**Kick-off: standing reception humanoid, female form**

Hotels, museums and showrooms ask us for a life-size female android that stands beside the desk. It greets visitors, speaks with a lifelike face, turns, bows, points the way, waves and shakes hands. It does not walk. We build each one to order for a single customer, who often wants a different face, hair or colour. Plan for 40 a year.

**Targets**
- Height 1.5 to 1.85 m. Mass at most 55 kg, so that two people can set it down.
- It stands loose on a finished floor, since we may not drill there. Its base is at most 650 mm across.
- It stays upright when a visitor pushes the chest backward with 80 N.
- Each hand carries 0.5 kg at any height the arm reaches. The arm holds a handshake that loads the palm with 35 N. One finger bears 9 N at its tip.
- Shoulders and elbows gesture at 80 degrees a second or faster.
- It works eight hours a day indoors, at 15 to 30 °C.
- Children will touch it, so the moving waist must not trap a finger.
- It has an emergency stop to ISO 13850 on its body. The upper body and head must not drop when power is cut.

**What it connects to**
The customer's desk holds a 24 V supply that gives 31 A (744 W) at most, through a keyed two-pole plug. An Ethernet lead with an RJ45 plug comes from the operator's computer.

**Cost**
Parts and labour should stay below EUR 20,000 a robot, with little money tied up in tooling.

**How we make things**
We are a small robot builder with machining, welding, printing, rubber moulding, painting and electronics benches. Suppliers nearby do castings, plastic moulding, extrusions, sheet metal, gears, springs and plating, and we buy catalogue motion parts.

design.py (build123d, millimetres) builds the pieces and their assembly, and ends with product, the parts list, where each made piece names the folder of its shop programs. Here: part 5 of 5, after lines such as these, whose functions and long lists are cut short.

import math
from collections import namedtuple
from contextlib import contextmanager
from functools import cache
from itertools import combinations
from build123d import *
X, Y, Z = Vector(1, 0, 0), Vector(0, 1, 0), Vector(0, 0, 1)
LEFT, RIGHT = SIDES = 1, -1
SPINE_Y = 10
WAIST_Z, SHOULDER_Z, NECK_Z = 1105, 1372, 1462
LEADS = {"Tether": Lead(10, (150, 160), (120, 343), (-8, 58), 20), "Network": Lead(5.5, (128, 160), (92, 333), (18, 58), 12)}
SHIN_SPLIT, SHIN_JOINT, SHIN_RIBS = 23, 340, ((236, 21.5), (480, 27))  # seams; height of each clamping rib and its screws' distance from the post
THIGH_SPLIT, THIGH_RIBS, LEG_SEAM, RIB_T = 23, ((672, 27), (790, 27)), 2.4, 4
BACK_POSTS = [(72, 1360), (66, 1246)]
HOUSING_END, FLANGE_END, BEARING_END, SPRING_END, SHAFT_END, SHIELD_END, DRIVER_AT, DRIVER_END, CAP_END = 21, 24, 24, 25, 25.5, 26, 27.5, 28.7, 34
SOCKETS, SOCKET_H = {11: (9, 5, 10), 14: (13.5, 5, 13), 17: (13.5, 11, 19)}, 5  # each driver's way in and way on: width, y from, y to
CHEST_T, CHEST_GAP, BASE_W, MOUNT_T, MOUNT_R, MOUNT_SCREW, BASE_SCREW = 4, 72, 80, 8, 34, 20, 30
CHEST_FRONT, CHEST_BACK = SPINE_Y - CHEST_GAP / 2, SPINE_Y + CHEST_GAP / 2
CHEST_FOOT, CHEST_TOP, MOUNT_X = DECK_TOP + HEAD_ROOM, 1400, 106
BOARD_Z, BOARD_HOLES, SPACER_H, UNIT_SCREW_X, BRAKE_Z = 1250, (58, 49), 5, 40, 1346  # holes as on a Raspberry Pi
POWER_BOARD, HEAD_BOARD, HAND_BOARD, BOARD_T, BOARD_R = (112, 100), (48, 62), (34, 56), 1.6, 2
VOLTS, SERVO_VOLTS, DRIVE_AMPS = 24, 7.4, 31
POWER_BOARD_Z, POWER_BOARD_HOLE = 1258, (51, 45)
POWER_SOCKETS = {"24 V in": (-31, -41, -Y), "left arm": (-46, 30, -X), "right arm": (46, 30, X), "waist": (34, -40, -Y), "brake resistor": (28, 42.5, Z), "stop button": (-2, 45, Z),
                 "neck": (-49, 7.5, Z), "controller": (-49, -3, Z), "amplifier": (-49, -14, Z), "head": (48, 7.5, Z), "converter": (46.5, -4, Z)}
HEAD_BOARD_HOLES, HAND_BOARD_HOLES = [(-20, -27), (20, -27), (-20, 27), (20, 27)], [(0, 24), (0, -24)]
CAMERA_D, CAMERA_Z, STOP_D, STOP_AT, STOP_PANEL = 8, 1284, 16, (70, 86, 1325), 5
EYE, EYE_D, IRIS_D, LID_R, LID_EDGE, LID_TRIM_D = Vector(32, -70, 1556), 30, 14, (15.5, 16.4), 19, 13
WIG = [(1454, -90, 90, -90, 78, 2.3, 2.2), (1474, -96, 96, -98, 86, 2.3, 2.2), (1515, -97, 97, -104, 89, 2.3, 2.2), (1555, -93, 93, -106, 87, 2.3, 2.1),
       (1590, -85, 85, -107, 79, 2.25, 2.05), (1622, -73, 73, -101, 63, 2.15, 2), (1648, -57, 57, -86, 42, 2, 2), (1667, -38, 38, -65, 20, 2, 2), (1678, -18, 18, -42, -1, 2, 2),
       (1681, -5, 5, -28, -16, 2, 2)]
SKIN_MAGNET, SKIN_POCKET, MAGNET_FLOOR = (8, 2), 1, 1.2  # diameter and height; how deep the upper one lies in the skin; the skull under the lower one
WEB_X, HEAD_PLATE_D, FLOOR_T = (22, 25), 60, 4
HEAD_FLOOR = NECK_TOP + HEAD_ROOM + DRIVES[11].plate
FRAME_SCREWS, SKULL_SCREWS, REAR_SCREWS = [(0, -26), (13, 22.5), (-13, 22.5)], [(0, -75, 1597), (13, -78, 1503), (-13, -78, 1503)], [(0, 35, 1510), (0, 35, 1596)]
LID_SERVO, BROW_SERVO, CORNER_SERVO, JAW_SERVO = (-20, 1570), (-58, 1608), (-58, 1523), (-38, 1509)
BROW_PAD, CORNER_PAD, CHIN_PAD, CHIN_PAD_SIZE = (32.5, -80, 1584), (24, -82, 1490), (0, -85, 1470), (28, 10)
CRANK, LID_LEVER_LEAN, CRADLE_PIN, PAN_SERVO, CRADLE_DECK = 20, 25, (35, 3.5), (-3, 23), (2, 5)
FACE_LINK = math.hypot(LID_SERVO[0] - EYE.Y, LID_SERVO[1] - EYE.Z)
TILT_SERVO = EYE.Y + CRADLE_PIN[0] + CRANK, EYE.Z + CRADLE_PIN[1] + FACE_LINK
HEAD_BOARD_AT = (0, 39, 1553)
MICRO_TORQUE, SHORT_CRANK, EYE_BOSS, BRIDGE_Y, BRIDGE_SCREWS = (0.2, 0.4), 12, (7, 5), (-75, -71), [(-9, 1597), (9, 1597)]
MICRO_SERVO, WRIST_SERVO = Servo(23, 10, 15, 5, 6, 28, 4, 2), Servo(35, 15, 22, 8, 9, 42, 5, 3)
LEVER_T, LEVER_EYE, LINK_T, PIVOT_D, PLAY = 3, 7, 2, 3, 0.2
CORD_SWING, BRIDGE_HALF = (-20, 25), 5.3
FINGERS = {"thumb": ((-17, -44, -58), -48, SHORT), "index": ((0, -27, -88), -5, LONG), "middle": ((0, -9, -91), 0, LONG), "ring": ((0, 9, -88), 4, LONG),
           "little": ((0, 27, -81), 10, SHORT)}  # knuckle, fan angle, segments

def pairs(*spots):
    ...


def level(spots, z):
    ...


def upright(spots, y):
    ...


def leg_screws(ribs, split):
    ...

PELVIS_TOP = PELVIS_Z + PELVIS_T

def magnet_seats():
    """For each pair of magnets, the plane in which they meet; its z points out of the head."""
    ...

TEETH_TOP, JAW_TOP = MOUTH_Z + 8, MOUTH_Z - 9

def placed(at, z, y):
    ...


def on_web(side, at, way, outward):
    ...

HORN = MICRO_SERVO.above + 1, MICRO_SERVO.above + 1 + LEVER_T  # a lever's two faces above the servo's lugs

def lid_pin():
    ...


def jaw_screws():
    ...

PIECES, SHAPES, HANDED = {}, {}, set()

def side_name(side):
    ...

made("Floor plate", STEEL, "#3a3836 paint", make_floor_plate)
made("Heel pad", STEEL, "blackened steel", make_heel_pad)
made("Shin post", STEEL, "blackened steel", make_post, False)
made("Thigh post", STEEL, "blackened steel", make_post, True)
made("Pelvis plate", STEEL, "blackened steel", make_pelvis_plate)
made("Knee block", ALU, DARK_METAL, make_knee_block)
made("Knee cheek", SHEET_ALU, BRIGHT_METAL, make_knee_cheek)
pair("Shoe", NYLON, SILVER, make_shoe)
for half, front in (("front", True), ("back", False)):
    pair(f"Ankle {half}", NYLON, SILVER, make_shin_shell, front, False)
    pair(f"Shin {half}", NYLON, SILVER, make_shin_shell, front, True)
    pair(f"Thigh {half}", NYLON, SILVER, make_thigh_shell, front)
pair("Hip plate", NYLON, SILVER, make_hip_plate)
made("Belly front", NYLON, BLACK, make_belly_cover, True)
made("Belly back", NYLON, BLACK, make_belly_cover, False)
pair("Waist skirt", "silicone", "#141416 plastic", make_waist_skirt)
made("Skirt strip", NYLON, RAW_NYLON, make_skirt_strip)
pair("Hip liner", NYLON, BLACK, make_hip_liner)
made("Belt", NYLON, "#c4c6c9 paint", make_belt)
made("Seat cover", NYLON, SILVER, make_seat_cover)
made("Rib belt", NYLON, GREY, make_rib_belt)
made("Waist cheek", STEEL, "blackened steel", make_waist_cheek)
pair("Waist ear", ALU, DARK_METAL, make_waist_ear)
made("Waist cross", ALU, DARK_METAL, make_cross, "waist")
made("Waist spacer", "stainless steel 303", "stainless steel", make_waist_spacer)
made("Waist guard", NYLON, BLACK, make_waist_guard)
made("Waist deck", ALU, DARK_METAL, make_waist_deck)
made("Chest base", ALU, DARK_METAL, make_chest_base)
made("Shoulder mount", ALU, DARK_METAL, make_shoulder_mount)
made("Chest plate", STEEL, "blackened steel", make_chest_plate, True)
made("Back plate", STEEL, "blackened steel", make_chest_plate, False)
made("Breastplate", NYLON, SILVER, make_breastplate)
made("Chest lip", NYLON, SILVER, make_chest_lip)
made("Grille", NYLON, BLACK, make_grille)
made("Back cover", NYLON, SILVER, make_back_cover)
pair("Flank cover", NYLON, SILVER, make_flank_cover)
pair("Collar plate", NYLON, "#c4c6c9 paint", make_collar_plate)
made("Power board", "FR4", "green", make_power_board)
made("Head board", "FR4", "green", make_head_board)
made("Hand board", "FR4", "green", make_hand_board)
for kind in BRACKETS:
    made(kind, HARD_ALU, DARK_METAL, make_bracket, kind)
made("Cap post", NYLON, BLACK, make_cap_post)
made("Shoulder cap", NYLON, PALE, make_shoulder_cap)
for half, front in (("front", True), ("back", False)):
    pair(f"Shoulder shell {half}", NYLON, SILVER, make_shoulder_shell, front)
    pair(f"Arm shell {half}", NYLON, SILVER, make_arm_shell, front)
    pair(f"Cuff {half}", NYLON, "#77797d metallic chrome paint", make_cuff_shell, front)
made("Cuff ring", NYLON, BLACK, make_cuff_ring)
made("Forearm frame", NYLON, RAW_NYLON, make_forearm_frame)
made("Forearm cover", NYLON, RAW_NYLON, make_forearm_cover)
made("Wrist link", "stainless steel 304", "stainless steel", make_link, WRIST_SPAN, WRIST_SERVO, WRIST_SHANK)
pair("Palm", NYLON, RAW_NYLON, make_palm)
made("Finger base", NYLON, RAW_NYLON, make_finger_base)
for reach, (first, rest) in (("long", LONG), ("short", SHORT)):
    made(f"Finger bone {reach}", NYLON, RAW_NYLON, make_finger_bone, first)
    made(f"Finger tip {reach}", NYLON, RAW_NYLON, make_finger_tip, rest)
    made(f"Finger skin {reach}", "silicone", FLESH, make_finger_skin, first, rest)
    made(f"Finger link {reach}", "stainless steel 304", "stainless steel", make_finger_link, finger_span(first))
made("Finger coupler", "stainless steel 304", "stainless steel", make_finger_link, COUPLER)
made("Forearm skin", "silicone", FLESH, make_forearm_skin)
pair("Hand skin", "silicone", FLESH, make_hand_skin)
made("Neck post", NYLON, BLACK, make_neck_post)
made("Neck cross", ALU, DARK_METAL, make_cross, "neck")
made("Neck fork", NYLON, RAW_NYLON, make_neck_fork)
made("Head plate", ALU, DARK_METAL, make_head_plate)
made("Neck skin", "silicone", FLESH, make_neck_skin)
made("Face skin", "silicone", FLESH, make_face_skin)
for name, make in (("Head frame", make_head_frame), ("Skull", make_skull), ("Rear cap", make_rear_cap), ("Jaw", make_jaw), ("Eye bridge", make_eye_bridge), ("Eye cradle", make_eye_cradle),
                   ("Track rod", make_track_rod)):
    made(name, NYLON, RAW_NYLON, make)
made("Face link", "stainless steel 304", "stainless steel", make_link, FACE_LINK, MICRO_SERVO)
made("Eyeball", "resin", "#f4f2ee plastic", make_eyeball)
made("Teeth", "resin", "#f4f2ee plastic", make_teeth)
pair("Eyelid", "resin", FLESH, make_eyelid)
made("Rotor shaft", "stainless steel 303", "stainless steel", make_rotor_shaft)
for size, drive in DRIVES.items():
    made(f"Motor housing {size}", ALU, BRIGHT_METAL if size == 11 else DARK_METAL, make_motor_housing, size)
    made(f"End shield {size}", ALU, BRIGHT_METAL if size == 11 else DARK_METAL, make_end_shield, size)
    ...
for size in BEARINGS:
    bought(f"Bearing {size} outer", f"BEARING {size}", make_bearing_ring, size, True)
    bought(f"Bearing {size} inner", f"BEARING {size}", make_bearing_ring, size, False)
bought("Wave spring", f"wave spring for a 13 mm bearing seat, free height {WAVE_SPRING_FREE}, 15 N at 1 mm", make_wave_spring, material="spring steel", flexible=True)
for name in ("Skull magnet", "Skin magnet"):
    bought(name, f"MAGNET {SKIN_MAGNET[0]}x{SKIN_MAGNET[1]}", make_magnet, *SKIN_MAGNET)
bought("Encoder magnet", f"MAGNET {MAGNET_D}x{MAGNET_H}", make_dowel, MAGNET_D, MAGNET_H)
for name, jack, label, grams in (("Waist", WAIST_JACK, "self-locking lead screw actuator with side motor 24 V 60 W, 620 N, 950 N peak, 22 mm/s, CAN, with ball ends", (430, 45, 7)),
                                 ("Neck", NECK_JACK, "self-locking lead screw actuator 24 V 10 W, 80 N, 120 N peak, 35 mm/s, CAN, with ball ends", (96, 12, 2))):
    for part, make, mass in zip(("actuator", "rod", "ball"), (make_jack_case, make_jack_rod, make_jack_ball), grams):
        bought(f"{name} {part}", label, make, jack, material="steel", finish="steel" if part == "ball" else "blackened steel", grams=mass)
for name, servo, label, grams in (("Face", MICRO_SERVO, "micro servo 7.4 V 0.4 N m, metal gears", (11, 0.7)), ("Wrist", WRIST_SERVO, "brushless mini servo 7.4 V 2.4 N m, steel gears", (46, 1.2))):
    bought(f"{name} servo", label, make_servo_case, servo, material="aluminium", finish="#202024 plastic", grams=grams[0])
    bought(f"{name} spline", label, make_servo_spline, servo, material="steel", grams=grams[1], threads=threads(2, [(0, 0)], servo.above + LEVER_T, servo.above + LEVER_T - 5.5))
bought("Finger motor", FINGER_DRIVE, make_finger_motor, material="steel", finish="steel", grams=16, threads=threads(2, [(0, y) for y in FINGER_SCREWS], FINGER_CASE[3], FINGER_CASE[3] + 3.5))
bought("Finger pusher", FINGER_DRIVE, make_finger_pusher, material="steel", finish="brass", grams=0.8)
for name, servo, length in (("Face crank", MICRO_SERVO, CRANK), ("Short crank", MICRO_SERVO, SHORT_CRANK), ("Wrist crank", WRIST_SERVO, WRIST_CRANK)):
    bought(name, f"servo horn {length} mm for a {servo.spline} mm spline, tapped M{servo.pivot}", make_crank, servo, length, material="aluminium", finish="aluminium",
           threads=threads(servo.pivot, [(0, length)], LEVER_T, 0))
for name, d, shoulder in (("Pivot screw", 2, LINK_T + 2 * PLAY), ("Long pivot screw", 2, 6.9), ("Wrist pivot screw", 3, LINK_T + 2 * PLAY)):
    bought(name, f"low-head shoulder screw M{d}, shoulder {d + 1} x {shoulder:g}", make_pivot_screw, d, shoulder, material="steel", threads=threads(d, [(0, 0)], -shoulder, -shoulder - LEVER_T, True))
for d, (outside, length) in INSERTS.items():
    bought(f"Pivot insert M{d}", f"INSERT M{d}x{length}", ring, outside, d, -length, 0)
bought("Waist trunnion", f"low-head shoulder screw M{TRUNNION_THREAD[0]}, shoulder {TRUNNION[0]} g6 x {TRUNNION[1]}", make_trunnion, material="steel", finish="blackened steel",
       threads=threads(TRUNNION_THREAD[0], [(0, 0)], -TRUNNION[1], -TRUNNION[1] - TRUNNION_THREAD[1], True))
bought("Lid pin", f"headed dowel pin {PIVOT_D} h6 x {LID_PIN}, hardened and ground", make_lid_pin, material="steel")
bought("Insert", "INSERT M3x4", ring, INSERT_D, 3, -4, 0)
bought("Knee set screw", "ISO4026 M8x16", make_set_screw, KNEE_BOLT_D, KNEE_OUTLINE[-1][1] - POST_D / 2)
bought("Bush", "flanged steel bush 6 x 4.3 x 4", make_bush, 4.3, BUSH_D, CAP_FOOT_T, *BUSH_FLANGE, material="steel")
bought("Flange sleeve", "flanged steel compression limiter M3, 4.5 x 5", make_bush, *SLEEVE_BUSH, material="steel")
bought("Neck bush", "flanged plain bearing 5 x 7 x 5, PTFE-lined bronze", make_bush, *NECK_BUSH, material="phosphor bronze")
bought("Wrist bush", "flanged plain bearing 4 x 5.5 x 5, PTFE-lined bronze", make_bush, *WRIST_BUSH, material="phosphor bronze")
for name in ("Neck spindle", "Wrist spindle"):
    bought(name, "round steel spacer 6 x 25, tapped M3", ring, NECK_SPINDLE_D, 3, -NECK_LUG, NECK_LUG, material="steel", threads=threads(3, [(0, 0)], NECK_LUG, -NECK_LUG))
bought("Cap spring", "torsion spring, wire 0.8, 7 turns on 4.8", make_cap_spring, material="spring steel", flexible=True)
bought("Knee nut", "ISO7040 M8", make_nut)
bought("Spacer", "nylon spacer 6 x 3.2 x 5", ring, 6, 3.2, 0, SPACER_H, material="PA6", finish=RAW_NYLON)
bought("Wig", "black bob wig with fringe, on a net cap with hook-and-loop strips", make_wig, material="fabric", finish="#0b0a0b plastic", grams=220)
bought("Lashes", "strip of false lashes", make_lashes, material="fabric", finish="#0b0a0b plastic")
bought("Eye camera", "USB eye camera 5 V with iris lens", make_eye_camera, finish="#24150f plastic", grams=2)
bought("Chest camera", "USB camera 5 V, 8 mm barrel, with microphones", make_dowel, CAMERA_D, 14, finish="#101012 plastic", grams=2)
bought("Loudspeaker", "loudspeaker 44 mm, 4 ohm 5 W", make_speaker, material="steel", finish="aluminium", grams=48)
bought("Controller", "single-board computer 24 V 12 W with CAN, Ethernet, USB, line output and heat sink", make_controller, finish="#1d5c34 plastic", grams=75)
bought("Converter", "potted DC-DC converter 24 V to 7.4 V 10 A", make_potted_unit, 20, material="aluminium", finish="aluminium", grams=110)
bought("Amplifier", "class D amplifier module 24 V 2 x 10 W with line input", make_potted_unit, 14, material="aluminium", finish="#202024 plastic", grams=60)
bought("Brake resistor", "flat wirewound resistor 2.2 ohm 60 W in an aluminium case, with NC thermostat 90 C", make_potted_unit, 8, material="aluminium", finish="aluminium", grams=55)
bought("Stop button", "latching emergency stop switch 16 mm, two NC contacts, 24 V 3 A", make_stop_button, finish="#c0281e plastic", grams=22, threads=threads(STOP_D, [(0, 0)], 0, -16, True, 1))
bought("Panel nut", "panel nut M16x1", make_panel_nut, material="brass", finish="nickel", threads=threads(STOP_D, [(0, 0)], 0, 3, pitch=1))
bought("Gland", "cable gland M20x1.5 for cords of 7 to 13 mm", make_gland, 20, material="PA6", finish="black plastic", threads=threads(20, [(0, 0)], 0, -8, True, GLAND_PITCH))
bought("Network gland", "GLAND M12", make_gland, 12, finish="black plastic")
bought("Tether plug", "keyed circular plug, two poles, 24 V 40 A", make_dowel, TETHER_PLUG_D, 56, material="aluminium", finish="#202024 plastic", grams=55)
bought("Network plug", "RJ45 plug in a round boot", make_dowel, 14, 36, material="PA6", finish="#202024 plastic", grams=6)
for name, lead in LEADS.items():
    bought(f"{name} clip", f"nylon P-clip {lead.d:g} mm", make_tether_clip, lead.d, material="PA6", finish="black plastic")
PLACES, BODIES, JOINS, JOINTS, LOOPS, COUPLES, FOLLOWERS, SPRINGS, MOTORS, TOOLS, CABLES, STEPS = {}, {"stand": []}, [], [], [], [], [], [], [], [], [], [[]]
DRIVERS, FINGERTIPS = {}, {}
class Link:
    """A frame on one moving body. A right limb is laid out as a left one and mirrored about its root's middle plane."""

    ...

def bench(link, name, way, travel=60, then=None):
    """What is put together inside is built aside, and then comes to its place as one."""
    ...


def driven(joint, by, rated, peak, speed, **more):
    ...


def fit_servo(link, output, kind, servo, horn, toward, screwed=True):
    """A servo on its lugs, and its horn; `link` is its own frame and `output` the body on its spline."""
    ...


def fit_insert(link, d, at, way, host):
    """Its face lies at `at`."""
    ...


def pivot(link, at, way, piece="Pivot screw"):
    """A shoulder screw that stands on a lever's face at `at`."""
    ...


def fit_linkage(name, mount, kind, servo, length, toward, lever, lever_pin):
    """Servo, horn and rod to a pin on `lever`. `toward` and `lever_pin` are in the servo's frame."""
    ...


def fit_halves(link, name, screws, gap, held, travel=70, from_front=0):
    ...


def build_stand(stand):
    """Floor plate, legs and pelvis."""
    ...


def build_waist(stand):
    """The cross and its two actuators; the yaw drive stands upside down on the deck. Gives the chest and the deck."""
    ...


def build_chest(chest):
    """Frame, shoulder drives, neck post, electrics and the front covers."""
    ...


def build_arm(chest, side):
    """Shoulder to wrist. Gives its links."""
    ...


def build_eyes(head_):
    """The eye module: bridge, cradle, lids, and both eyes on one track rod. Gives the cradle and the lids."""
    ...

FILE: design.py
def build_head(head_):
    skin = "Face skin-1"
    fit_insert(head_, 2, (-WEB_X[1], *JAW_SERVO), -X, head_.put("Head frame", travel=70))
    head_.screws("Screw", 3, 8, level(FRAME_SCREWS, HEAD_FLOOR + FLOOR_T), Z)
    cradle, lids = build_eyes(head_)
    tilt = head_.at(on_web(RIGHT, TILT_SERVO, 1, False))
    driven("eyes tilt", fit_linkage("tilt", tilt, "Face", MICRO_SERVO, CRANK, -Y, cradle, (FACE_LINK, -CRANK, 0)), *MICRO_TORQUE, 300)
    jaw = head_.joint("jaw", (0, *JAW_SERVO), X, (0, 20), flexes=skin).at(Pos(0, -JAW_SERVO[0], -JAW_SERVO[1]))
    mount, (hub, arm) = head_.at(on_web(LEFT, JAW_SERVO, -1, True)), jaw_screws()
    toward = (mount.place.inverse() * head_.place * Pos(arm)).position - Z * (HORN[1] + LEVER_T)
    driven("jaw", fit_servo(mount, jaw.body, "Face", MICRO_SERVO, "Short crank", toward, screwed=False), *MICRO_TORQUE, 150)
    chin = jaw.put("Jaw", way=(0, -7, -2), travel=75)
    for at, length in ((hub, 8), (arm, 6)):
        jaw.screws("Screw", 2, length, [at], X)
    pivot(head_, (-WEB_X[1], *JAW_SERVO), -X, "Long pivot screw")
    jaw.put("Teeth", Pos(0, 1.5, JAW_TOP), -Y, glue=chin)
    for lid in lids:
        half, name = head_.on(lid.side), side_name(lid.side)
        (y, z), rise = lid_pin(), Vector(LID_SERVO[1] - EYE.Z, EYE.Y - LID_SERVO[0], 0)
        toward = Vector(-z, y, 0)
        driven(lid.body, fit_linkage(lid.body, half.at(on_web(LEFT, LID_SERVO, 1, True)), "Face", MICRO_SERVO, CRANK, toward, lid, toward + rise), *MICRO_TORQUE, 300)
        for joint, at, pad in (("brow", BROW_SERVO, BROW_PAD), ("mouth corner", CORNER_SERVO, CORNER_PAD)):
            mount = half.at(on_web(LEFT, at, 1, True))
            crank = mount.joint(f"{name} {joint}", (0, 0, 0), -Z, CORD_SWING, CORD_SWING[0])
            driven(crank.body, fit_servo(mount, crank.body, "Face", MICRO_SERVO, "Short crank", -Y), *MICRO_TORQUE, 150)
            cable(0.6, crank, (0, -SHORT_CRANK, sum(HORN) / 2), half, pad, finish="white plastic")  # cord, tied in the horn and bonded in the skin, which draws it back
    board = head_.at(placed(HEAD_BOARD_AT, Y, Z))
    board.put("Head board")
    board.screws("Tapping screw", 2.2, 6.5, level(HEAD_BOARD_HOLES, BOARD_T), Z)
    skull = head_.put("Skull", way=-Y, travel=90)
    head_.screws("Tapping screw", 2.2, 9.5, [Vector(at) - Y * 3 for at in SKULL_SCREWS], -Y)
    head_.put("Teeth", Pos(0, 0, TEETH_TOP) * Rot(0, 180, 0), -Y, glue=skull)
    cap = head_.put("Rear cap", way=Y, travel=100)
    head_.screws("Tapping screw", 2.2, 9.5, [Vector(at) + Y * 3 for at in REAR_SCREWS], Y)
    magnets = []
    for seat in map(head_.at, magnet_seats()):
        lower = seat.put("Skull magnet", Pos(0, 0, -SKIN_MAGNET[1]), travel=10, glue=skull)
        magnets.append(seat.put("Skin magnet", travel=10, magnet=lower))
    head_.put("Face skin", way=-Y, travel=100)
    JOINS.extend([magnet, skin, "glue"] for magnet in magnets)  # primed, and bonded with silicone adhesive while they sit on their mates; they then come off with the skin
    JOINS.append([skin, chin, "snap"])  # over two headed studs; the pad round them is bedded in silicone adhesive on primer
    head_.put("Wig", travel=230, glue=cap)


def build():
    stand = Link("stand")
    posts = build_stand(stand)
    chest, deck = build_waist(stand)
    head_ = build_chest(chest)
    with bench(chest, "back cover", Y, 130):
        chest.put("Back cover")
        chest.put("Stop button", placed(STOP_AT, Y, Z), Y)
        chest.put("Panel nut", placed(Vector(STOP_AT) - Y * STOP_PANEL, -Y, Z), -Y, 30)
    chest.screws("Screw", 3, 8, upright(pairs(*BACK_POSTS), CHEST_BACK + CHEST_T + 4), Y)
    for side in SIDES:
        chest.on(side).put("Collar plate", travel=50)
        chest.on(side).screws("Screw", 3, 10, [(MOUNT_X + MOUNT_T / 2, SPINE_Y, SHOULDER_Z + MOUNT_R + 4)], Z)
    arms = {side: build_arm(chest, side) for side in SIDES}
    build_head(head_)
    for side in SIDES:
        fit_halves(stand.on(side), "Thigh", leg_screws(THIGH_RIBS, THIGH_SPLIT), LEG_SEAM, posts[side][0], 110)
        lengths = [fit_halves(stand.on(side), name, leg_screws([rib], SHIN_SPLIT), LEG_SEAM, posts[side][1], 110) for name, rib in zip(("Ankle", "Shin"), SHIN_RIBS)]
        JOINS.extend([lower, upper, "glue"] for lower, upper in zip(*lengths))
    wire(stand, deck, chest, head_, arms)


GUEST = {"waist yaw": -20, "neck yaw": -8, "neck roll": 10, "eyes pan": -12}


def gesture(seconds, *parts):
    return {"move": {motor["joint"]: 0 for motor in MOTORS} | {joint: angle for part in parts for joint, angle in part.items()}, "seconds": seconds}


def arm_move(side, *angles, grip=0):
    joints = "shoulder pitch", "shoulder abduction", "arm twist", "elbow", "forearm twist", "wrist"
    return {f"{side_name(side)} {joint}": angle for joint, angle in [*zip(joints, angles), *((finger, min(grip, 10) if finger == "thumb" else grip) for finger in FINGERS)]}


def both_sides(joint, angle):
    return {f"{side_name(side)} {joint}": angle for side in SIDES}


def copies(piece):
    make, sizes = SHAPES[piece]
    shape = make(*sizes)
    return [Part(shape.wrapped.Moved(place.wrapped)) if isinstance(shape, Compound) else place * shape for place in PLACES[piece]]


def cable(d, *stops, finish="black rubber"):
    """A link, then points in its frame, then the next link and its points."""
    points = []
    for stop in stops:
        if isinstance(stop, Link):
            link = stop
        else:
            points.append((link.body, link.spot(stop)))
    ways = [(b - a).normalized() for (_, a), (_, b) in zip(points, points[1:])]
    ways = [(a + b).normalized() for a, b in zip(ways[:1] + ways, ways + ways[-1:])]
    CABLES.append({"d": d, "finish": finish, "through": [[body, list(at), list(way)] for (body, at), way in zip(points, ways)]})


def drive_plug(joint, side, lead=6):
    """Stops of a cable that ends in one of a drive's two sockets, `lead` being its straight run."""
    motor, size = DRIVERS[joint]
    width, _, mouth = SOCKETS[size]
    return motor, *((side * (width + 1) / 2, y, -DRIVER_END - SOCKET_H / 2) for y in (mouth + lead, mouth))


def drive_lead(joint, side, lead=6):
    """The same for a cable that starts there."""
    motor, *points = drive_plug(joint, side, lead)
    return motor, *reversed(points)

def wire(stand, deck, chest, head_, arms):
    """From the tether to the power board, then from drive to drive but for the two leads from the floor and the loops at the elbows."""
    rods, necks = ({side: Link(f"{where} {side_name(side)} rod ball") for side in SIDES} for where in ("waist", "neck"))
    board = chest.at(placed((0, CHEST_BACK + CHEST_T + SPACER_H + BOARD_T, POWER_BOARD_Z), Y, Z))

    def outlet(name):
        """Stops of a cable that starts in a socket of the power board."""
        x, y, way = POWER_SOCKETS[name]
        mouth = Vector(x, y, 9) if way == Z else Vector(x, y, 5) + way * 7
        return board, mouth, mouth + way * (5 if way == Z else 12), chest

    cord, network = LEADS.values()
    cable(cord.d, stand, (*cord.plug, 12), (138, 318, 10), (159, 275, 14), (162, 243, 17), (162, 190, 17), (162, 168, 17), (162, 152, 17), (162, 132, 19), (163, 107, 38), (166, 98, 76), (172, 106, 162),
          (184, 110, 400), (168, 100, 620), (128, 110, 770), (46, 100, 808), (-2, 66, 846), (*cord.gland, 882), (*cord.gland, 896),
          (*cord.gland, PELVIS_TOP + 6))  # two cores of 4 mm2; its sheath ends above the gland
    cable(3.8, *outlet("24 V in"), (24, 67, 1180), (8, 82, 1169), (-14, 82, 1161), (-18, 66, 1146), deck, (-8, 58, 1128), stand, (-2, 56, 1100), (2, 53, 1066), (14, 59, 1034),
          (12, 60, 1000), (-6, 58, 963), (*cord.gland, PELVIS_TOP + 6))  # its cores side by side, with a bight behind the waist; their crimped contacts pass the gland
    cable(network.d, stand, (*network.plug, 7), (110, 309, 6), (134, 267, 13), (138, 239, 15), (138, 186, 15), (137.8, 168, 14.8), (137.8, 152, 14.8), (138, 130, 17), (147, 103, 58),
          (162, 111, 162), (174, 112, 400), (159, 102, 620), (124, 110, 780), (58, 98, 818), (22, 66, 852), *((*network.gland, z) for z in (886, 898, 932, 942)),
          (24, 57, 966), (38, 54, 1000), (36, 53, 1034), (16, 53, 1066), (9, 56.5, 1100), deck, (14, 58, 1133), chest, (40, 60, 1162), (58, 30, 1178),
          (62, -2, 1188), (72, -14, 1210), (83, -25, 1234), (81, -41, 1246), (67, -46, 1250), (52.5, -46, 1250))  # Ethernet, plugged after threading
    cable(5, *outlet("waist"), (-42, 58, 1180), (-58, 45, 1175), (-63, 28, 1188), (-46, 17, 1202), *drive_plug("waist yaw", RIGHT, 12))
    cable(4, *drive_lead("waist yaw", LEFT, 10), chest, (-48, 1, 1202), (-60, 2, 1182), (-60, 22, 1166), (-50, 46, 1164), (-34, 58, 1154), deck, (-22, 56, 1134), stand, (-20, 56, 1100), (-20, 51, 1076),
          (-35, 58, 1035), (-46, 47, 1021), (-46, 27, 1025), rods[RIGHT], (-41, 16, 1040))  # waist actuators
    cable(4, rods[RIGHT], (-27, 2, 1030), stand, (-14, 4, 1024), (14, 4, 1024), rods[LEFT], (27, 2, 1030))
    cable(3, *outlet("controller"), (53, 86, 1259), (62, 86, 1271), (72, 50, 1276), (68, 10, 1271), (67, -28, 1271), (61, -51, 1280), (40, -53, 1284), (26, -48, 1279), (20, -45, 1275))
    cable(3, *outlet("amplifier"), (51, 83, 1248), (58, 86, 1259), (71, 58, 1273), (60, 40, 1266), (48, 36, 1263), (34, 38, 1261))
    cable(3, *outlet("converter"), (-52, 86, 1258), (-62, 86, 1271), (-73, 49, 1275), (-63, 15, 1264), (-52, -12, 1260), (-34, -16, 1260))  # 24 V to it, 7.4 V back
    cable(3, *outlet("brake resistor"), (-33, 79, 1312), (-44, 70, 1332), (-48, 58, 1348), (-44, 56, 1356), (-34, 55, 1360))  # its element and its thermostat
    cable(2.5, *outlet("stop button"), (6, 80, 1299), (18, 83, 1290), (34, 80, 1296), (40, 72, 1312), (50, 63, 1322), (STOP_AT[0] - 7, 61, STOP_AT[2]))  # with slack to lift the cover off
    cable(2.5, chest, (-32.5, -37, 1262), (-46, -46, 1266), (-60, -44, 1270), (-62, -28, 1272), (-58, 4, 1272), (-50, 30, 1266), (-34, 38, 1260))  # sound, to the amplifier
    cable(2, chest, (0, -107, 1284), (2, -90, 1284), (24, -72, 1272), (53, -63, 1265), (57, -54, 1267), (52.5, -46, 1270))  # chest camera
    cable(3, *outlet("neck"), (52, 86, 1271), (64, 86, 1285), (68, 46, 1282), (52, 26, 1300), (34, 10, 1332), necks[LEFT], (24, 15, 1350))  # neck actuators
    cable(3, necks[LEFT], (16, 28, 1366), chest, (7, 35, 1364), (-7, 35, 1364), necks[RIGHT], (-16, 28, 1366))
    cable(3, necks[LEFT], (25, 17, 1380), chest, (34, 6, 1367), (40, -13, 1368), (40, -15, 1386), (35, 4, 1399), (34, 13, 1414), (32, 19, 1446), (19, 31, 1474), head_,
          (10, 42, 1494), (10, 37, 1512), (8, 32, 1535), (5, 24, 1544), *drive_plug("neck yaw", RIGHT))  # with a bight in the chest
    cable(3, *outlet("head"), (-52, 87, 1271), (-61, 86, 1286), (-68, 44, 1282), (-50, 25, 1300), (-35, 10, 1336), (-40, -15, 1362), (-40, -14, 1384), (-34, 7, 1400), (-33, 15, 1416),
          (-31, 21, 1446), (-18, 31, 1474), head_, (-12, 48, 1495), (-8, 54, 1516), (0, 47, 1530))  # flat lead with 7.4 V and CAN to the head board, likewise
    cable(1.6, head_, (18, 47, 1535), (24, 52, 1532), (33, 46, 1527), (29, 10, 1522), (28, -22, 1518), (28, -34, 1514))  # jaw servo
    cable(1.6, head_, (-18, 47, 1571), (-24, 54, 1577), (-31, 43, 1592), (-33, 18, 1608), (-33, 3, 1611))  # eye tilt servo
    cable(1.6, head_, (18, 47, 1571), (15, 54, 1579), (9, 47, 1589), (6, 33, 1586), (4, 8, 1584), (4, -8, 1594), (5, -20, 1592), head_.at(body="eye cradle"), (6, -28, 1574),
          (8, -42, 1568))  # eye pan servo
    for side in SIDES:
        yoke, shoulder, arm, elbow, forearm, hand = arms[side]
        chest_half, half, name = chest.on(side), head_.on(side), side_name(side)
        usb = [(56, -52, 1280), (62, -46, 1268), (52.5, -45, 1262)] if side == LEFT else [(50, -54, 1282), (10, -60, 1280), (-44, -60, 1262), (-62, -54, 1258), (-62, -45, 1258), (-52.5, -42, 1258)]
        cable(1.5, half.at(body=f"{name} eye"), (32, -77, 1560), (32, -66, 1562), half, (36, -52, 1563), (44, -40, 1552), (44, -26, 1564), (38, -10, 1552), (34, 22, 1510), chest_half,
              (33, 4, 1476), (34, 6, 1440), (37, 8, 1410), (40, 16, 1392), (40, 40, 1380), (40, 40, 1364), (38, 18, 1352), (40, 0, 1330), (56, -13, 1290), (57, -25, 1281), *usb)  # eye camera
        cable(3, chest_half, (24, 32, 1262), (44, 14, 1268), (58, -10, 1272), (58, -28, 1274), (62, -56, 1274), (56, -74, 1270))  # loudspeaker
        cable(1.6, half, (18, 47, 1553), (24, 52, 1556), (32, 48, 1560), (32, 20, 1574), (30, 0, 1580), (28, -8, 1575))  # lid servo
        cable(1.6, half, (18, 47, 1562), (24, 52, 1567), (31, 46, 1575), (30, 14, 1596), (29, -30, 1597), (28, -44, 1603))  # brow servo
        cable(1.6, half, (18, 47, 1544), (24, 52, 1543), (32, 48, 1542), (30, 10, 1538), (29, -32, 1535), (28, -44, 1528))  # mouth corner servo
        cable(5.5, *outlet(f"{name} arm"), chest_half, (89, 58, 1291), (97, 45, 1295), (90, 24, 1300), (68, 5, 1310), *drive_plug(f"{name} shoulder pitch", LEFT, 16))
        cable(4, *drive_lead(f"{name} shoulder pitch", RIGHT, 16), chest_half, (55, 0, 1306), (66, -2, 1286), (84, 4, 1282), (102, 16, 1292), (113, 28, 1303), yoke, (-36, 43, -47),
              (-42, 40, -3), *drive_plug(f"{name} shoulder abduction", LEFT, 14))  # with a bight under the shoulder
        cable(3, *drive_lead(f"{name} shoulder abduction", RIGHT), yoke, (-43, 30, -17), shoulder, (-40, 32, -38), (-10, 28, -34), *drive_plug(f"{name} arm twist", LEFT))
        cable(3, *drive_lead(f"{name} arm twist", RIGHT), shoulder, (-3, 31, -44), (-18, 24, -76), (-19, 23, -96), arm, (-8, 13, -114), (-12, 11, -163), (-21, 4, -200),
              *drive_plug(f"{name} elbow", LEFT))
        cable(3, *drive_lead(f"{name} elbow", RIGHT), arm, (-36, -11, -195), (-54, -27, -201), elbow, (-55, -7, -34), (-44, 0, -40),
              *drive_plug(f"{name} forearm twist", LEFT))  # the loop outside the elbow
        cable(2.5, *drive_lead(f"{name} forearm twist", RIGHT), elbow, (-38, -2, -38), (-19, -22, -51), (-13, -20, -71), (-21, -14, -81), (-24, 6, -82), (-23, 12, -92), (-23, 4, -102), forearm,
              (-16, -15, -97), (-4, -20, -101), (1, -19.5, -114), (10, -13, -125))  # hand board, by a rolling loop round the flange
        cable(1.4, forearm, (-10, -13, -165), (-8, -18, -168), (-4, -19, -174), (-2, -15, -179))  # wrist servo
        cable(1.2, forearm, (-12, -11, -157), (-10, -18, -163), (11, -17, -183), (10, -16, -216), (2, -20, -232), (1.5, -20, -241), hand, (0.7, -19.6, 0), (8, -17, -16), (8, -18, -30),
              (4, -23, -46))  # index, past the wrist's ear
        cable(1.2, forearm, (12, -11, -157), (11, -17, -163), (12, -14, -184), (12, -14, -216), (3, -18.5, -232), (2.5, -18.5, -241), hand, (2, -18.2, 0), (8, -15.5, -16), (8, -7, -30),
              (4, -9, -49))  # middle
        cable(1.2, forearm, (12, -11, -164), (10, -17, -170), (12, -11, -184), (12, -11, -216), (4.5, -17, -233), (3.5, -16.8, -241), hand, (3.4, -16.8, 0), (8, -14, -16), (8, 5, -30),
              (4, 6, -46))  # ring
        cable(1.2, forearm, (4, -11, -160), (4, -17, -166), (11, -8, -184), (11, -8, -216), (6, -16, -227), (1.5, -17.2, -234), (1, -16.8, -241), hand, (0.6, -16.8, 0), (9, -14, -15), (8, 16, -30),
              (4, 20, -40))  # little
        cable(1.2, forearm, (-4, -11, -160), (-4, -17, -166), (-12, -13, -184), (-12, -13, -216), (-3, -17.5, -232), (-2.5, -17.5, -241), hand, (-2.5, -17.5, 0), (-10, -15, -12),
              (-15, -14, -28))  # thumb


if __name__ == "__main__":
    build()
    assembly = Compound(children=[
        *copies("Floor plate"),  # Floor plate
        *copies("Pelvis plate"),  # Pelvis plate
        *copies("Thigh post"),  # Thigh post
        *copies("Knee block"),  # Knee block
        *copies("Heel pad"),  # Heel pad
        *copies("Shin post"),  # Shin post
        *copies("Shoe left"),  # Shoe left
        *copies("Insert"),  # Insert
        *copies("Knee cheek"),  # Knee cheek
        *copies("Screw M8x80"),  # Screw M8x80
        *copies("Knee nut"),  # Knee nut
        *copies("Knee set screw"),  # Knee set screw
        *copies("Shoe right"),  # Shoe right
        *copies("Countersunk screw M12x30"),  # Countersunk screw M12x30
        *copies("Countersunk screw M3x16"),  # Countersunk screw M3x16
        *copies("Tether clip"),  # Tether clip
        *copies("Tether plug"),  # Tether plug
        *copies("Gland"),  # Gland
        *copies("Network clip"),  # Network clip
        *copies("Network plug"),  # Network plug
        *copies("Network gland"),  # Network gland
        *copies("Screw M4x10"),  # Screw M4x10
        *copies("Waist cheek"),  # Waist cheek
        *copies("Bearing 698 outer"),  # Bearing 698 outer
        *copies("Bearing 698 inner"),  # Bearing 698 inner
        *copies("Screw M5x18"),  # Screw M5x18
        *copies("Waist cross"),  # Waist cross
        *copies("Waist spacer"),  # Waist spacer
        *copies("Waist trunnion"),  # Waist trunnion
        *copies("Waist guard"),  # Waist guard
        *copies("Chest base"),  # Chest base
        *copies("Motor housing 17"),  # Motor housing 17
        *copies("Stator 17"),  # Stator 17
        *copies("Rotor shaft"),  # Rotor shaft
        *copies("Rotor 17"),  # Rotor 17
        *copies("Encoder magnet"),  # Encoder magnet
        *copies("Bearing 686 outer"),  # Bearing 686 outer
        *copies("Bearing 686 inner"),  # Bearing 686 inner
        *copies("Wave spring"),  # Wave spring
        *copies("End shield 17"),  # End shield 17
        *copies("Wave generator 17"),  # Wave generator 17
        *copies("Reducer case 17"),  # Reducer case 17
        *copies("Reducer output 17"),  # Reducer output 17
        *copies("Pin 3x10"),  # Pin 3x10
        *copies("Pin 4x10"),  # Pin 4x10
        *copies("Screw M2.5x30"),  # Screw M2.5x30
        *copies("Driver 17"),  # Driver 17
        *copies("Drive cap 17"),  # Drive cap 17
        *copies("Screw M2x10"),  # Screw M2x10
        *copies("Screw M3x12"),  # Screw M3x12
        *copies("Waist deck"),  # Waist deck
        *copies("Waist ear left"),  # Waist ear left
        *copies("Waist ear right"),  # Waist ear right
        *copies("Countersunk screw M4x16"),  # Countersunk screw M4x16
        *copies("Screw M4x16"),  # Screw M4x16
        *copies("Waist actuator"),  # Waist actuator
        *copies("Waist rod"),  # Waist rod
        *copies("Waist ball"),  # Waist ball
        *copies("Screw M5x30"),  # Screw M5x30
        *copies("Skirt strip"),  # Skirt strip
        *copies("Waist skirt left"),  # Waist skirt left
        *copies("Waist skirt right"),  # Waist skirt right
        *copies("Tapping screw 2.9x16"),  # Tapping screw 2.9x16
        *copies("Belly front"),  # Belly front
        *copies("Belly back"),  # Belly back
        *copies("Hip liner left"),  # Hip liner left
        *copies("Hip plate left"),  # Hip plate left
        *copies("Hip liner right"),  # Hip liner right
        *copies("Hip plate right"),  # Hip plate right
        *copies("Belt"),  # Belt
        *copies("Seat cover"),  # Seat cover
        *copies("Rib belt"),  # Rib belt
        *copies("Chest plate"),  # Chest plate
        *copies("Screw M4x12"),  # Screw M4x12
        *copies("Shoulder mount"),  # Shoulder mount
        *copies("Neck post"),  # Neck post
        *copies("Neck bush"),  # Neck bush
        *copies("Neck cross"),  # Neck cross
        *copies("Pin 5x10"),  # Pin 5x10
        *copies("Head plate"),  # Head plate
        *copies("Motor housing 11"),  # Motor housing 11
        *copies("Stator 11"),  # Stator 11
        *copies("Rotor 11"),  # Rotor 11
        *copies("End shield 11"),  # End shield 11
        *copies("Wave generator 11"),  # Wave generator 11
        *copies("Reducer case 11"),  # Reducer case 11
        *copies("Reducer output 11"),  # Reducer output 11
        *copies("Driver 11"),  # Driver 11
        *copies("Drive cap 11"),  # Drive cap 11
        *copies("Screw M3x10"),  # Screw M3x10
        *copies("Neck fork"),  # Neck fork
        *copies("Flange sleeve"),  # Flange sleeve
        *copies("Neck spindle"),  # Neck spindle
        *copies("Neck actuator"),  # Neck actuator
        *copies("Neck rod"),  # Neck rod
        *copies("Neck ball"),  # Neck ball
        *copies("Screw M3x20"),  # Screw M3x20
        *copies("Tapping screw 2.9x13"),  # Tapping screw 2.9x13
        *copies("Spacer"),  # Spacer
        *copies("Controller"),  # Controller
        *copies("Converter"),  # Converter
        *copies("Screw M3x6"),  # Screw M3x6
        *copies("Flank cover left"),  # Flank cover left
        *copies("Flank cover right"),  # Flank cover right
        *copies("Grille"),  # Grille
        *copies("Chest camera"),  # Chest camera
        *copies("Loudspeaker"),  # Loudspeaker
        *copies("Tapping screw 2.2x6.5"),  # Tapping screw 2.2x6.5
        *copies("Chest lip"),  # Chest lip
        *copies("Breastplate"),  # Breastplate
        *copies("Back plate"),  # Back plate
        *copies("Amplifier"),  # Amplifier
        *copies("Brake resistor"),  # Brake resistor
        *copies("Power board"),  # Power board
        *copies("Neck skin"),  # Neck skin
        *copies("Back cover"),  # Back cover
        *copies("Stop button"),  # Stop button
        *copies("Panel nut"),  # Panel nut
        *copies("Screw M3x8"),  # Screw M3x8
        *copies("Collar plate left"),  # Collar plate left
        *copies("Collar plate right"),  # Collar plate right
        *copies("Shoulder yoke"),  # Shoulder yoke
        *copies("Cap post"),  # Cap post
        *copies("Bush"),  # Bush
        *copies("Motor housing 14"),  # Motor housing 14
        *copies("Stator 14"),  # Stator 14
        *copies("Rotor 14"),  # Rotor 14
        *copies("End shield 14"),  # End shield 14
        *copies("Wave generator 14"),  # Wave generator 14
        *copies("Reducer case 14"),  # Reducer case 14
        *copies("Reducer output 14"),  # Reducer output 14
        *copies("Driver 14"),  # Driver 14
        *copies("Drive cap 14"),  # Drive cap 14
        *copies("Shoulder bracket"),  # Shoulder bracket
        *copies("Arm bone"),  # Arm bone
        *copies("Elbow bracket"),  # Elbow bracket
        *copies("Forearm frame"),  # Forearm frame
        *copies("Palm left"),  # Palm left
        *copies("Wrist bush"),  # Wrist bush
        *copies("Wrist spindle"),  # Wrist spindle
        *copies("Finger base"),  # Finger base
        *copies("Finger motor"),  # Finger motor
        *copies("Finger pusher"),  # Finger pusher
        *copies("Finger bone long"),  # Finger bone long
        *copies("Finger link long"),  # Finger link long
        *copies("Finger coupler"),  # Finger coupler
        *copies("Pin 1.5x6"),  # Pin 1.5x6
        *copies("Finger tip long"),  # Finger tip long
        *copies("Pin 2x10"),  # Pin 2x10
        *copies("Pin 1.5x10"),  # Pin 1.5x10
        *copies("Finger skin long"),  # Finger skin long
        *copies("Screw M2x8"),  # Screw M2x8
        *copies("Finger bone short"),  # Finger bone short
        *copies("Finger link short"),  # Finger link short
        *copies("Finger tip short"),  # Finger tip short
        *copies("Finger skin short"),  # Finger skin short
        *copies("Pin 4x30"),  # Pin 4x30
        *copies("Wrist servo"),  # Wrist servo
        *copies("Wrist spline"),  # Wrist spline
        *copies("Wrist crank"),  # Wrist crank
        *copies("Screw M2x4"),  # Screw M2x4
        *copies("Wrist link"),  # Wrist link
        *copies("Wrist pivot screw"),  # Wrist pivot screw
        *copies("Hand board"),  # Hand board
        *copies("Forearm cover"),  # Forearm cover
        *copies("Tapping screw 2.2x9.5"),  # Tapping screw 2.2x9.5
        *copies("Forearm skin"),  # Forearm skin
        *copies("Hand skin left"),  # Hand skin left
        *copies("Cuff ring"),  # Cuff ring
        *copies("Shoulder shell front left"),  # Shoulder shell front left
        *copies("Shoulder shell back left"),  # Shoulder shell back left
        *copies("Tapping screw 2.9x9.5"),  # Tapping screw 2.9x9.5
        *copies("Arm shell front left"),  # Arm shell front left
        *copies("Arm shell back left"),  # Arm shell back left
        *copies("Cuff front left"),  # Cuff front left
        *copies("Cuff back left"),  # Cuff back left
        *copies("Cap spring"),  # Cap spring
        *copies("Shoulder cap"),  # Shoulder cap
        *copies("Pin 3x50"),  # Pin 3x50
        *copies("Palm right"),  # Palm right
        *copies("Hand skin right"),  # Hand skin right
        *copies("Shoulder shell front right"),  # Shoulder shell front right
        *copies("Shoulder shell back right"),  # Shoulder shell back right
        *copies("Arm shell front right"),  # Arm shell front right
        *copies("Arm shell back right"),  # Arm shell back right
        *copies("Cuff front right"),  # Cuff front right
        *copies("Cuff back right"),  # Cuff back right
        *copies("Head frame"),  # Head frame
        *copies("Pivot insert M2"),  # Pivot insert M2
        *copies("Eye cradle"),  # Eye cradle
        *copies("Face servo"),  # Face servo
        *copies("Face spline"),  # Face spline
        *copies("Face crank"),  # Face crank
        *copies("Eye bridge"),  # Eye bridge
        *copies("Eyelid left"),  # Eyelid left
        *copies("Lashes"),  # Lashes
        *copies("Lid pin"),  # Lid pin
        *copies("Eyelid right"),  # Eyelid right
        *copies("Eyeball"),  # Eyeball
        *copies("Eye camera"),  # Eye camera
        *copies("Long pivot screw"),  # Long pivot screw
        *copies("Track rod"),  # Track rod
        *copies("Pivot screw"),  # Pivot screw
        *copies("Face link"),  # Face link
        *copies("Short crank"),  # Short crank
        *copies("Jaw"),  # Jaw
        *copies("Screw M2x6"),  # Screw M2x6
        *copies("Teeth"),  # Teeth
        *copies("Head board"),  # Head board
        *copies("Skull"),  # Skull
        *copies("Rear cap"),  # Rear cap
        *copies("Skull magnet"),  # Skull magnet
        *copies("Skin magnet"),  # Skin magnet
        *copies("Face skin"),  # Face skin
        *copies("Wig"),  # Wig
        *copies("Thigh front left"),  # Thigh front left
        *copies("Thigh back left"),  # Thigh back left
        *copies("Ankle front left"),  # Ankle front left
        *copies("Ankle back left"),  # Ankle back left
        *copies("Shin front left"),  # Shin front left
        *copies("Shin back left"),  # Shin back left
        *copies("Thigh front right"),  # Thigh front right
        *copies("Thigh back right"),  # Thigh back right
        *copies("Ankle front right"),  # Ankle front right
        *copies("Ankle back right"),  # Ankle back right
        *copies("Shin front right"),  # Shin front right
        *copies("Shin back right"),  # Shin back right
    ])
    product = {
        "name": "Standing reception android",
        "yearly": 40,
        "pieces": {name: PIECES[name] for name in PLACES},
        "bodies": BODIES,
        "joins": JOINS,
        "joints": JOINTS,  # each joint's own travel: the controller keeps the arms off the hips, and stops a thumb where it closes on the hand
        "loops": LOOPS,
        "couples": COUPLES,
        "followers": FOLLOWERS,
        "springs": SPRINGS,
        "drives": MOTORS,  # both actuators of the waist, and of the neck, drive pitch and roll together; each is listed under one
        "tools": TOOLS,
        # Rails: the tether brings 24 V, 31 A at most, on two cores of 4 mm2 to the power board, behind a 40 A fuse; Ethernet comes to the controller on a lead of its own.
        # Every other cable is a sheathed or flat lead that holds its supply, return and signal cores; one CAN pair runs in each limb's.
        # - Drives, 24 V 29 A, through two relays in series, each held by its own contact of the stop button, after a precharge that the board's processor times.
        #   Each size of core has a fuse of its own on the power board, and runs from drive to drive, each with its own driver and encoder; a lead's return bears all its feeds.
        #   Each arm has three feeds in one loom, on a 6-pole Mega-Fit; the lighter ones run past the drives before them:
        #     shoulder pitch and abduction 5.6 A, 15 A peak, fuse 10 A, AWG 18; arm twist, elbow and forearm twist 2.4 A, fuse 4 A, AWG 20; hand board 0.7 A, fuse 1.5 A, AWG 24, JST PH.
        #   Waist (yaw, two actuators) 8.1 A, fuse 10 A, AWG 18, 4-pole Mega-Fit; neck (two actuators, yaw) 1.7 A, fuse 3 A, AWG 22, 4-pole Micro-Fit;
        #   converter 2.1 A, fuse 5 A, AWG 20, JST VH. The controller keeps their sum under the tether's current. No plug fits the socket of another rail.
        #   A chopper puts the brake resistor across the drives above 26.5 V, behind a 5 A fuse, on a Mini-Fit Jr; the resistor's thermostat lies in series with both relays' coils.
        #   There are no holding brakes: when the drives are cut, the screws of the waist, neck and fingers lock themselves,
        #   and a relay's back contact puts the arms on the brake resistor, so that they sink at about 25 degrees a second.
        # - Face, 7.4 V 5.4 A from the converter, by way of a 7 A fuse on the power board and a 6-pole Micro-Fit, AWG 20:
        #   the head board gives power, through a 1.1 A resettable fuse, and a pulse to each of nine servos, AWG 28.
        # - Each hand, 7.4 V from its board's own converter, held by the board to 2.0 A in all: the wrist servo (1.5 A resettable fuse, AWG 26) and five finger actuators (0.5 A each, AWG 30), each on its own lead.
        # - Logic, 24 V 1.5 A behind a 3 A fuse, AWG 22, on Nano-Fit, not cut by the stop: the controller, which gives 5 V by USB to three cameras and its sound by a screened lead
        #   to the amplifier with its two loudspeakers.
        "cables": CABLES,
        "order": STEPS[0],  # screws in metal take a removable threadlocker
        "show": [
            gesture(1.4, GUEST, arm_move(RIGHT, 70, 25, -35, 25, 65, 14, grip=-8), arm_move(LEFT, 0, 0, -15, -45, 0, 20)),
            gesture(0.5, GUEST, arm_move(RIGHT, 70, 25, 5, 25, 65, 14, grip=-8), arm_move(LEFT, 0, 0, -15, -45, 0, 20), both_sides("lid", 40), {"waist roll": 5, "jaw": 6}),
            gesture(0.5, GUEST, arm_move(RIGHT, 70, 25, -35, 25, 65, 14, grip=-8), arm_move(LEFT, 0, 0, -15, -45, 0, 20), both_sides("mouth corner", 30)),
            gesture(1.3, {"waist pitch": 12, "neck yaw": 10, "neck pitch": 12, "eyes tilt": 10}, arm_move(RIGHT, 35, 0, 15, -20, 0, 5, grip=15), arm_move(LEFT, 15)),
            gesture(1.4, {"waist yaw": 25, "neck yaw": 30, "eyes pan": 15, "jaw": 6}, both_sides("brow", 30), arm_move(LEFT, 35, 25, -55, -20, -55, -10, grip=-8), arm_move(RIGHT, 15)),
            gesture(1.3, {"neck yaw": 10}, both_sides("mouth corner", 30), arm_move(LEFT, 20, -5, -5, 5, 0, 20, grip=35)),
        ],
        "spec": {"size": [None, None, WIG[-1][0]], "grams": 52300, "volts": VOLTS, "watts": VOLTS * DRIVE_AMPS,
                 "loads": [{"on": "Breastplate-1", "newtons": 80, "way": [0, 1, 0]},  # a visitor's push; a handshake, up to where the elbow gives way
                           *({"on": tool["on"], "newtons": 35, "way": [0, 0, -1], "at": tool["at"]} for tool in TOOLS),
                           FINGERTIPS["right index"] | {"newtons": 9}]},  # one finger's share of it
    }
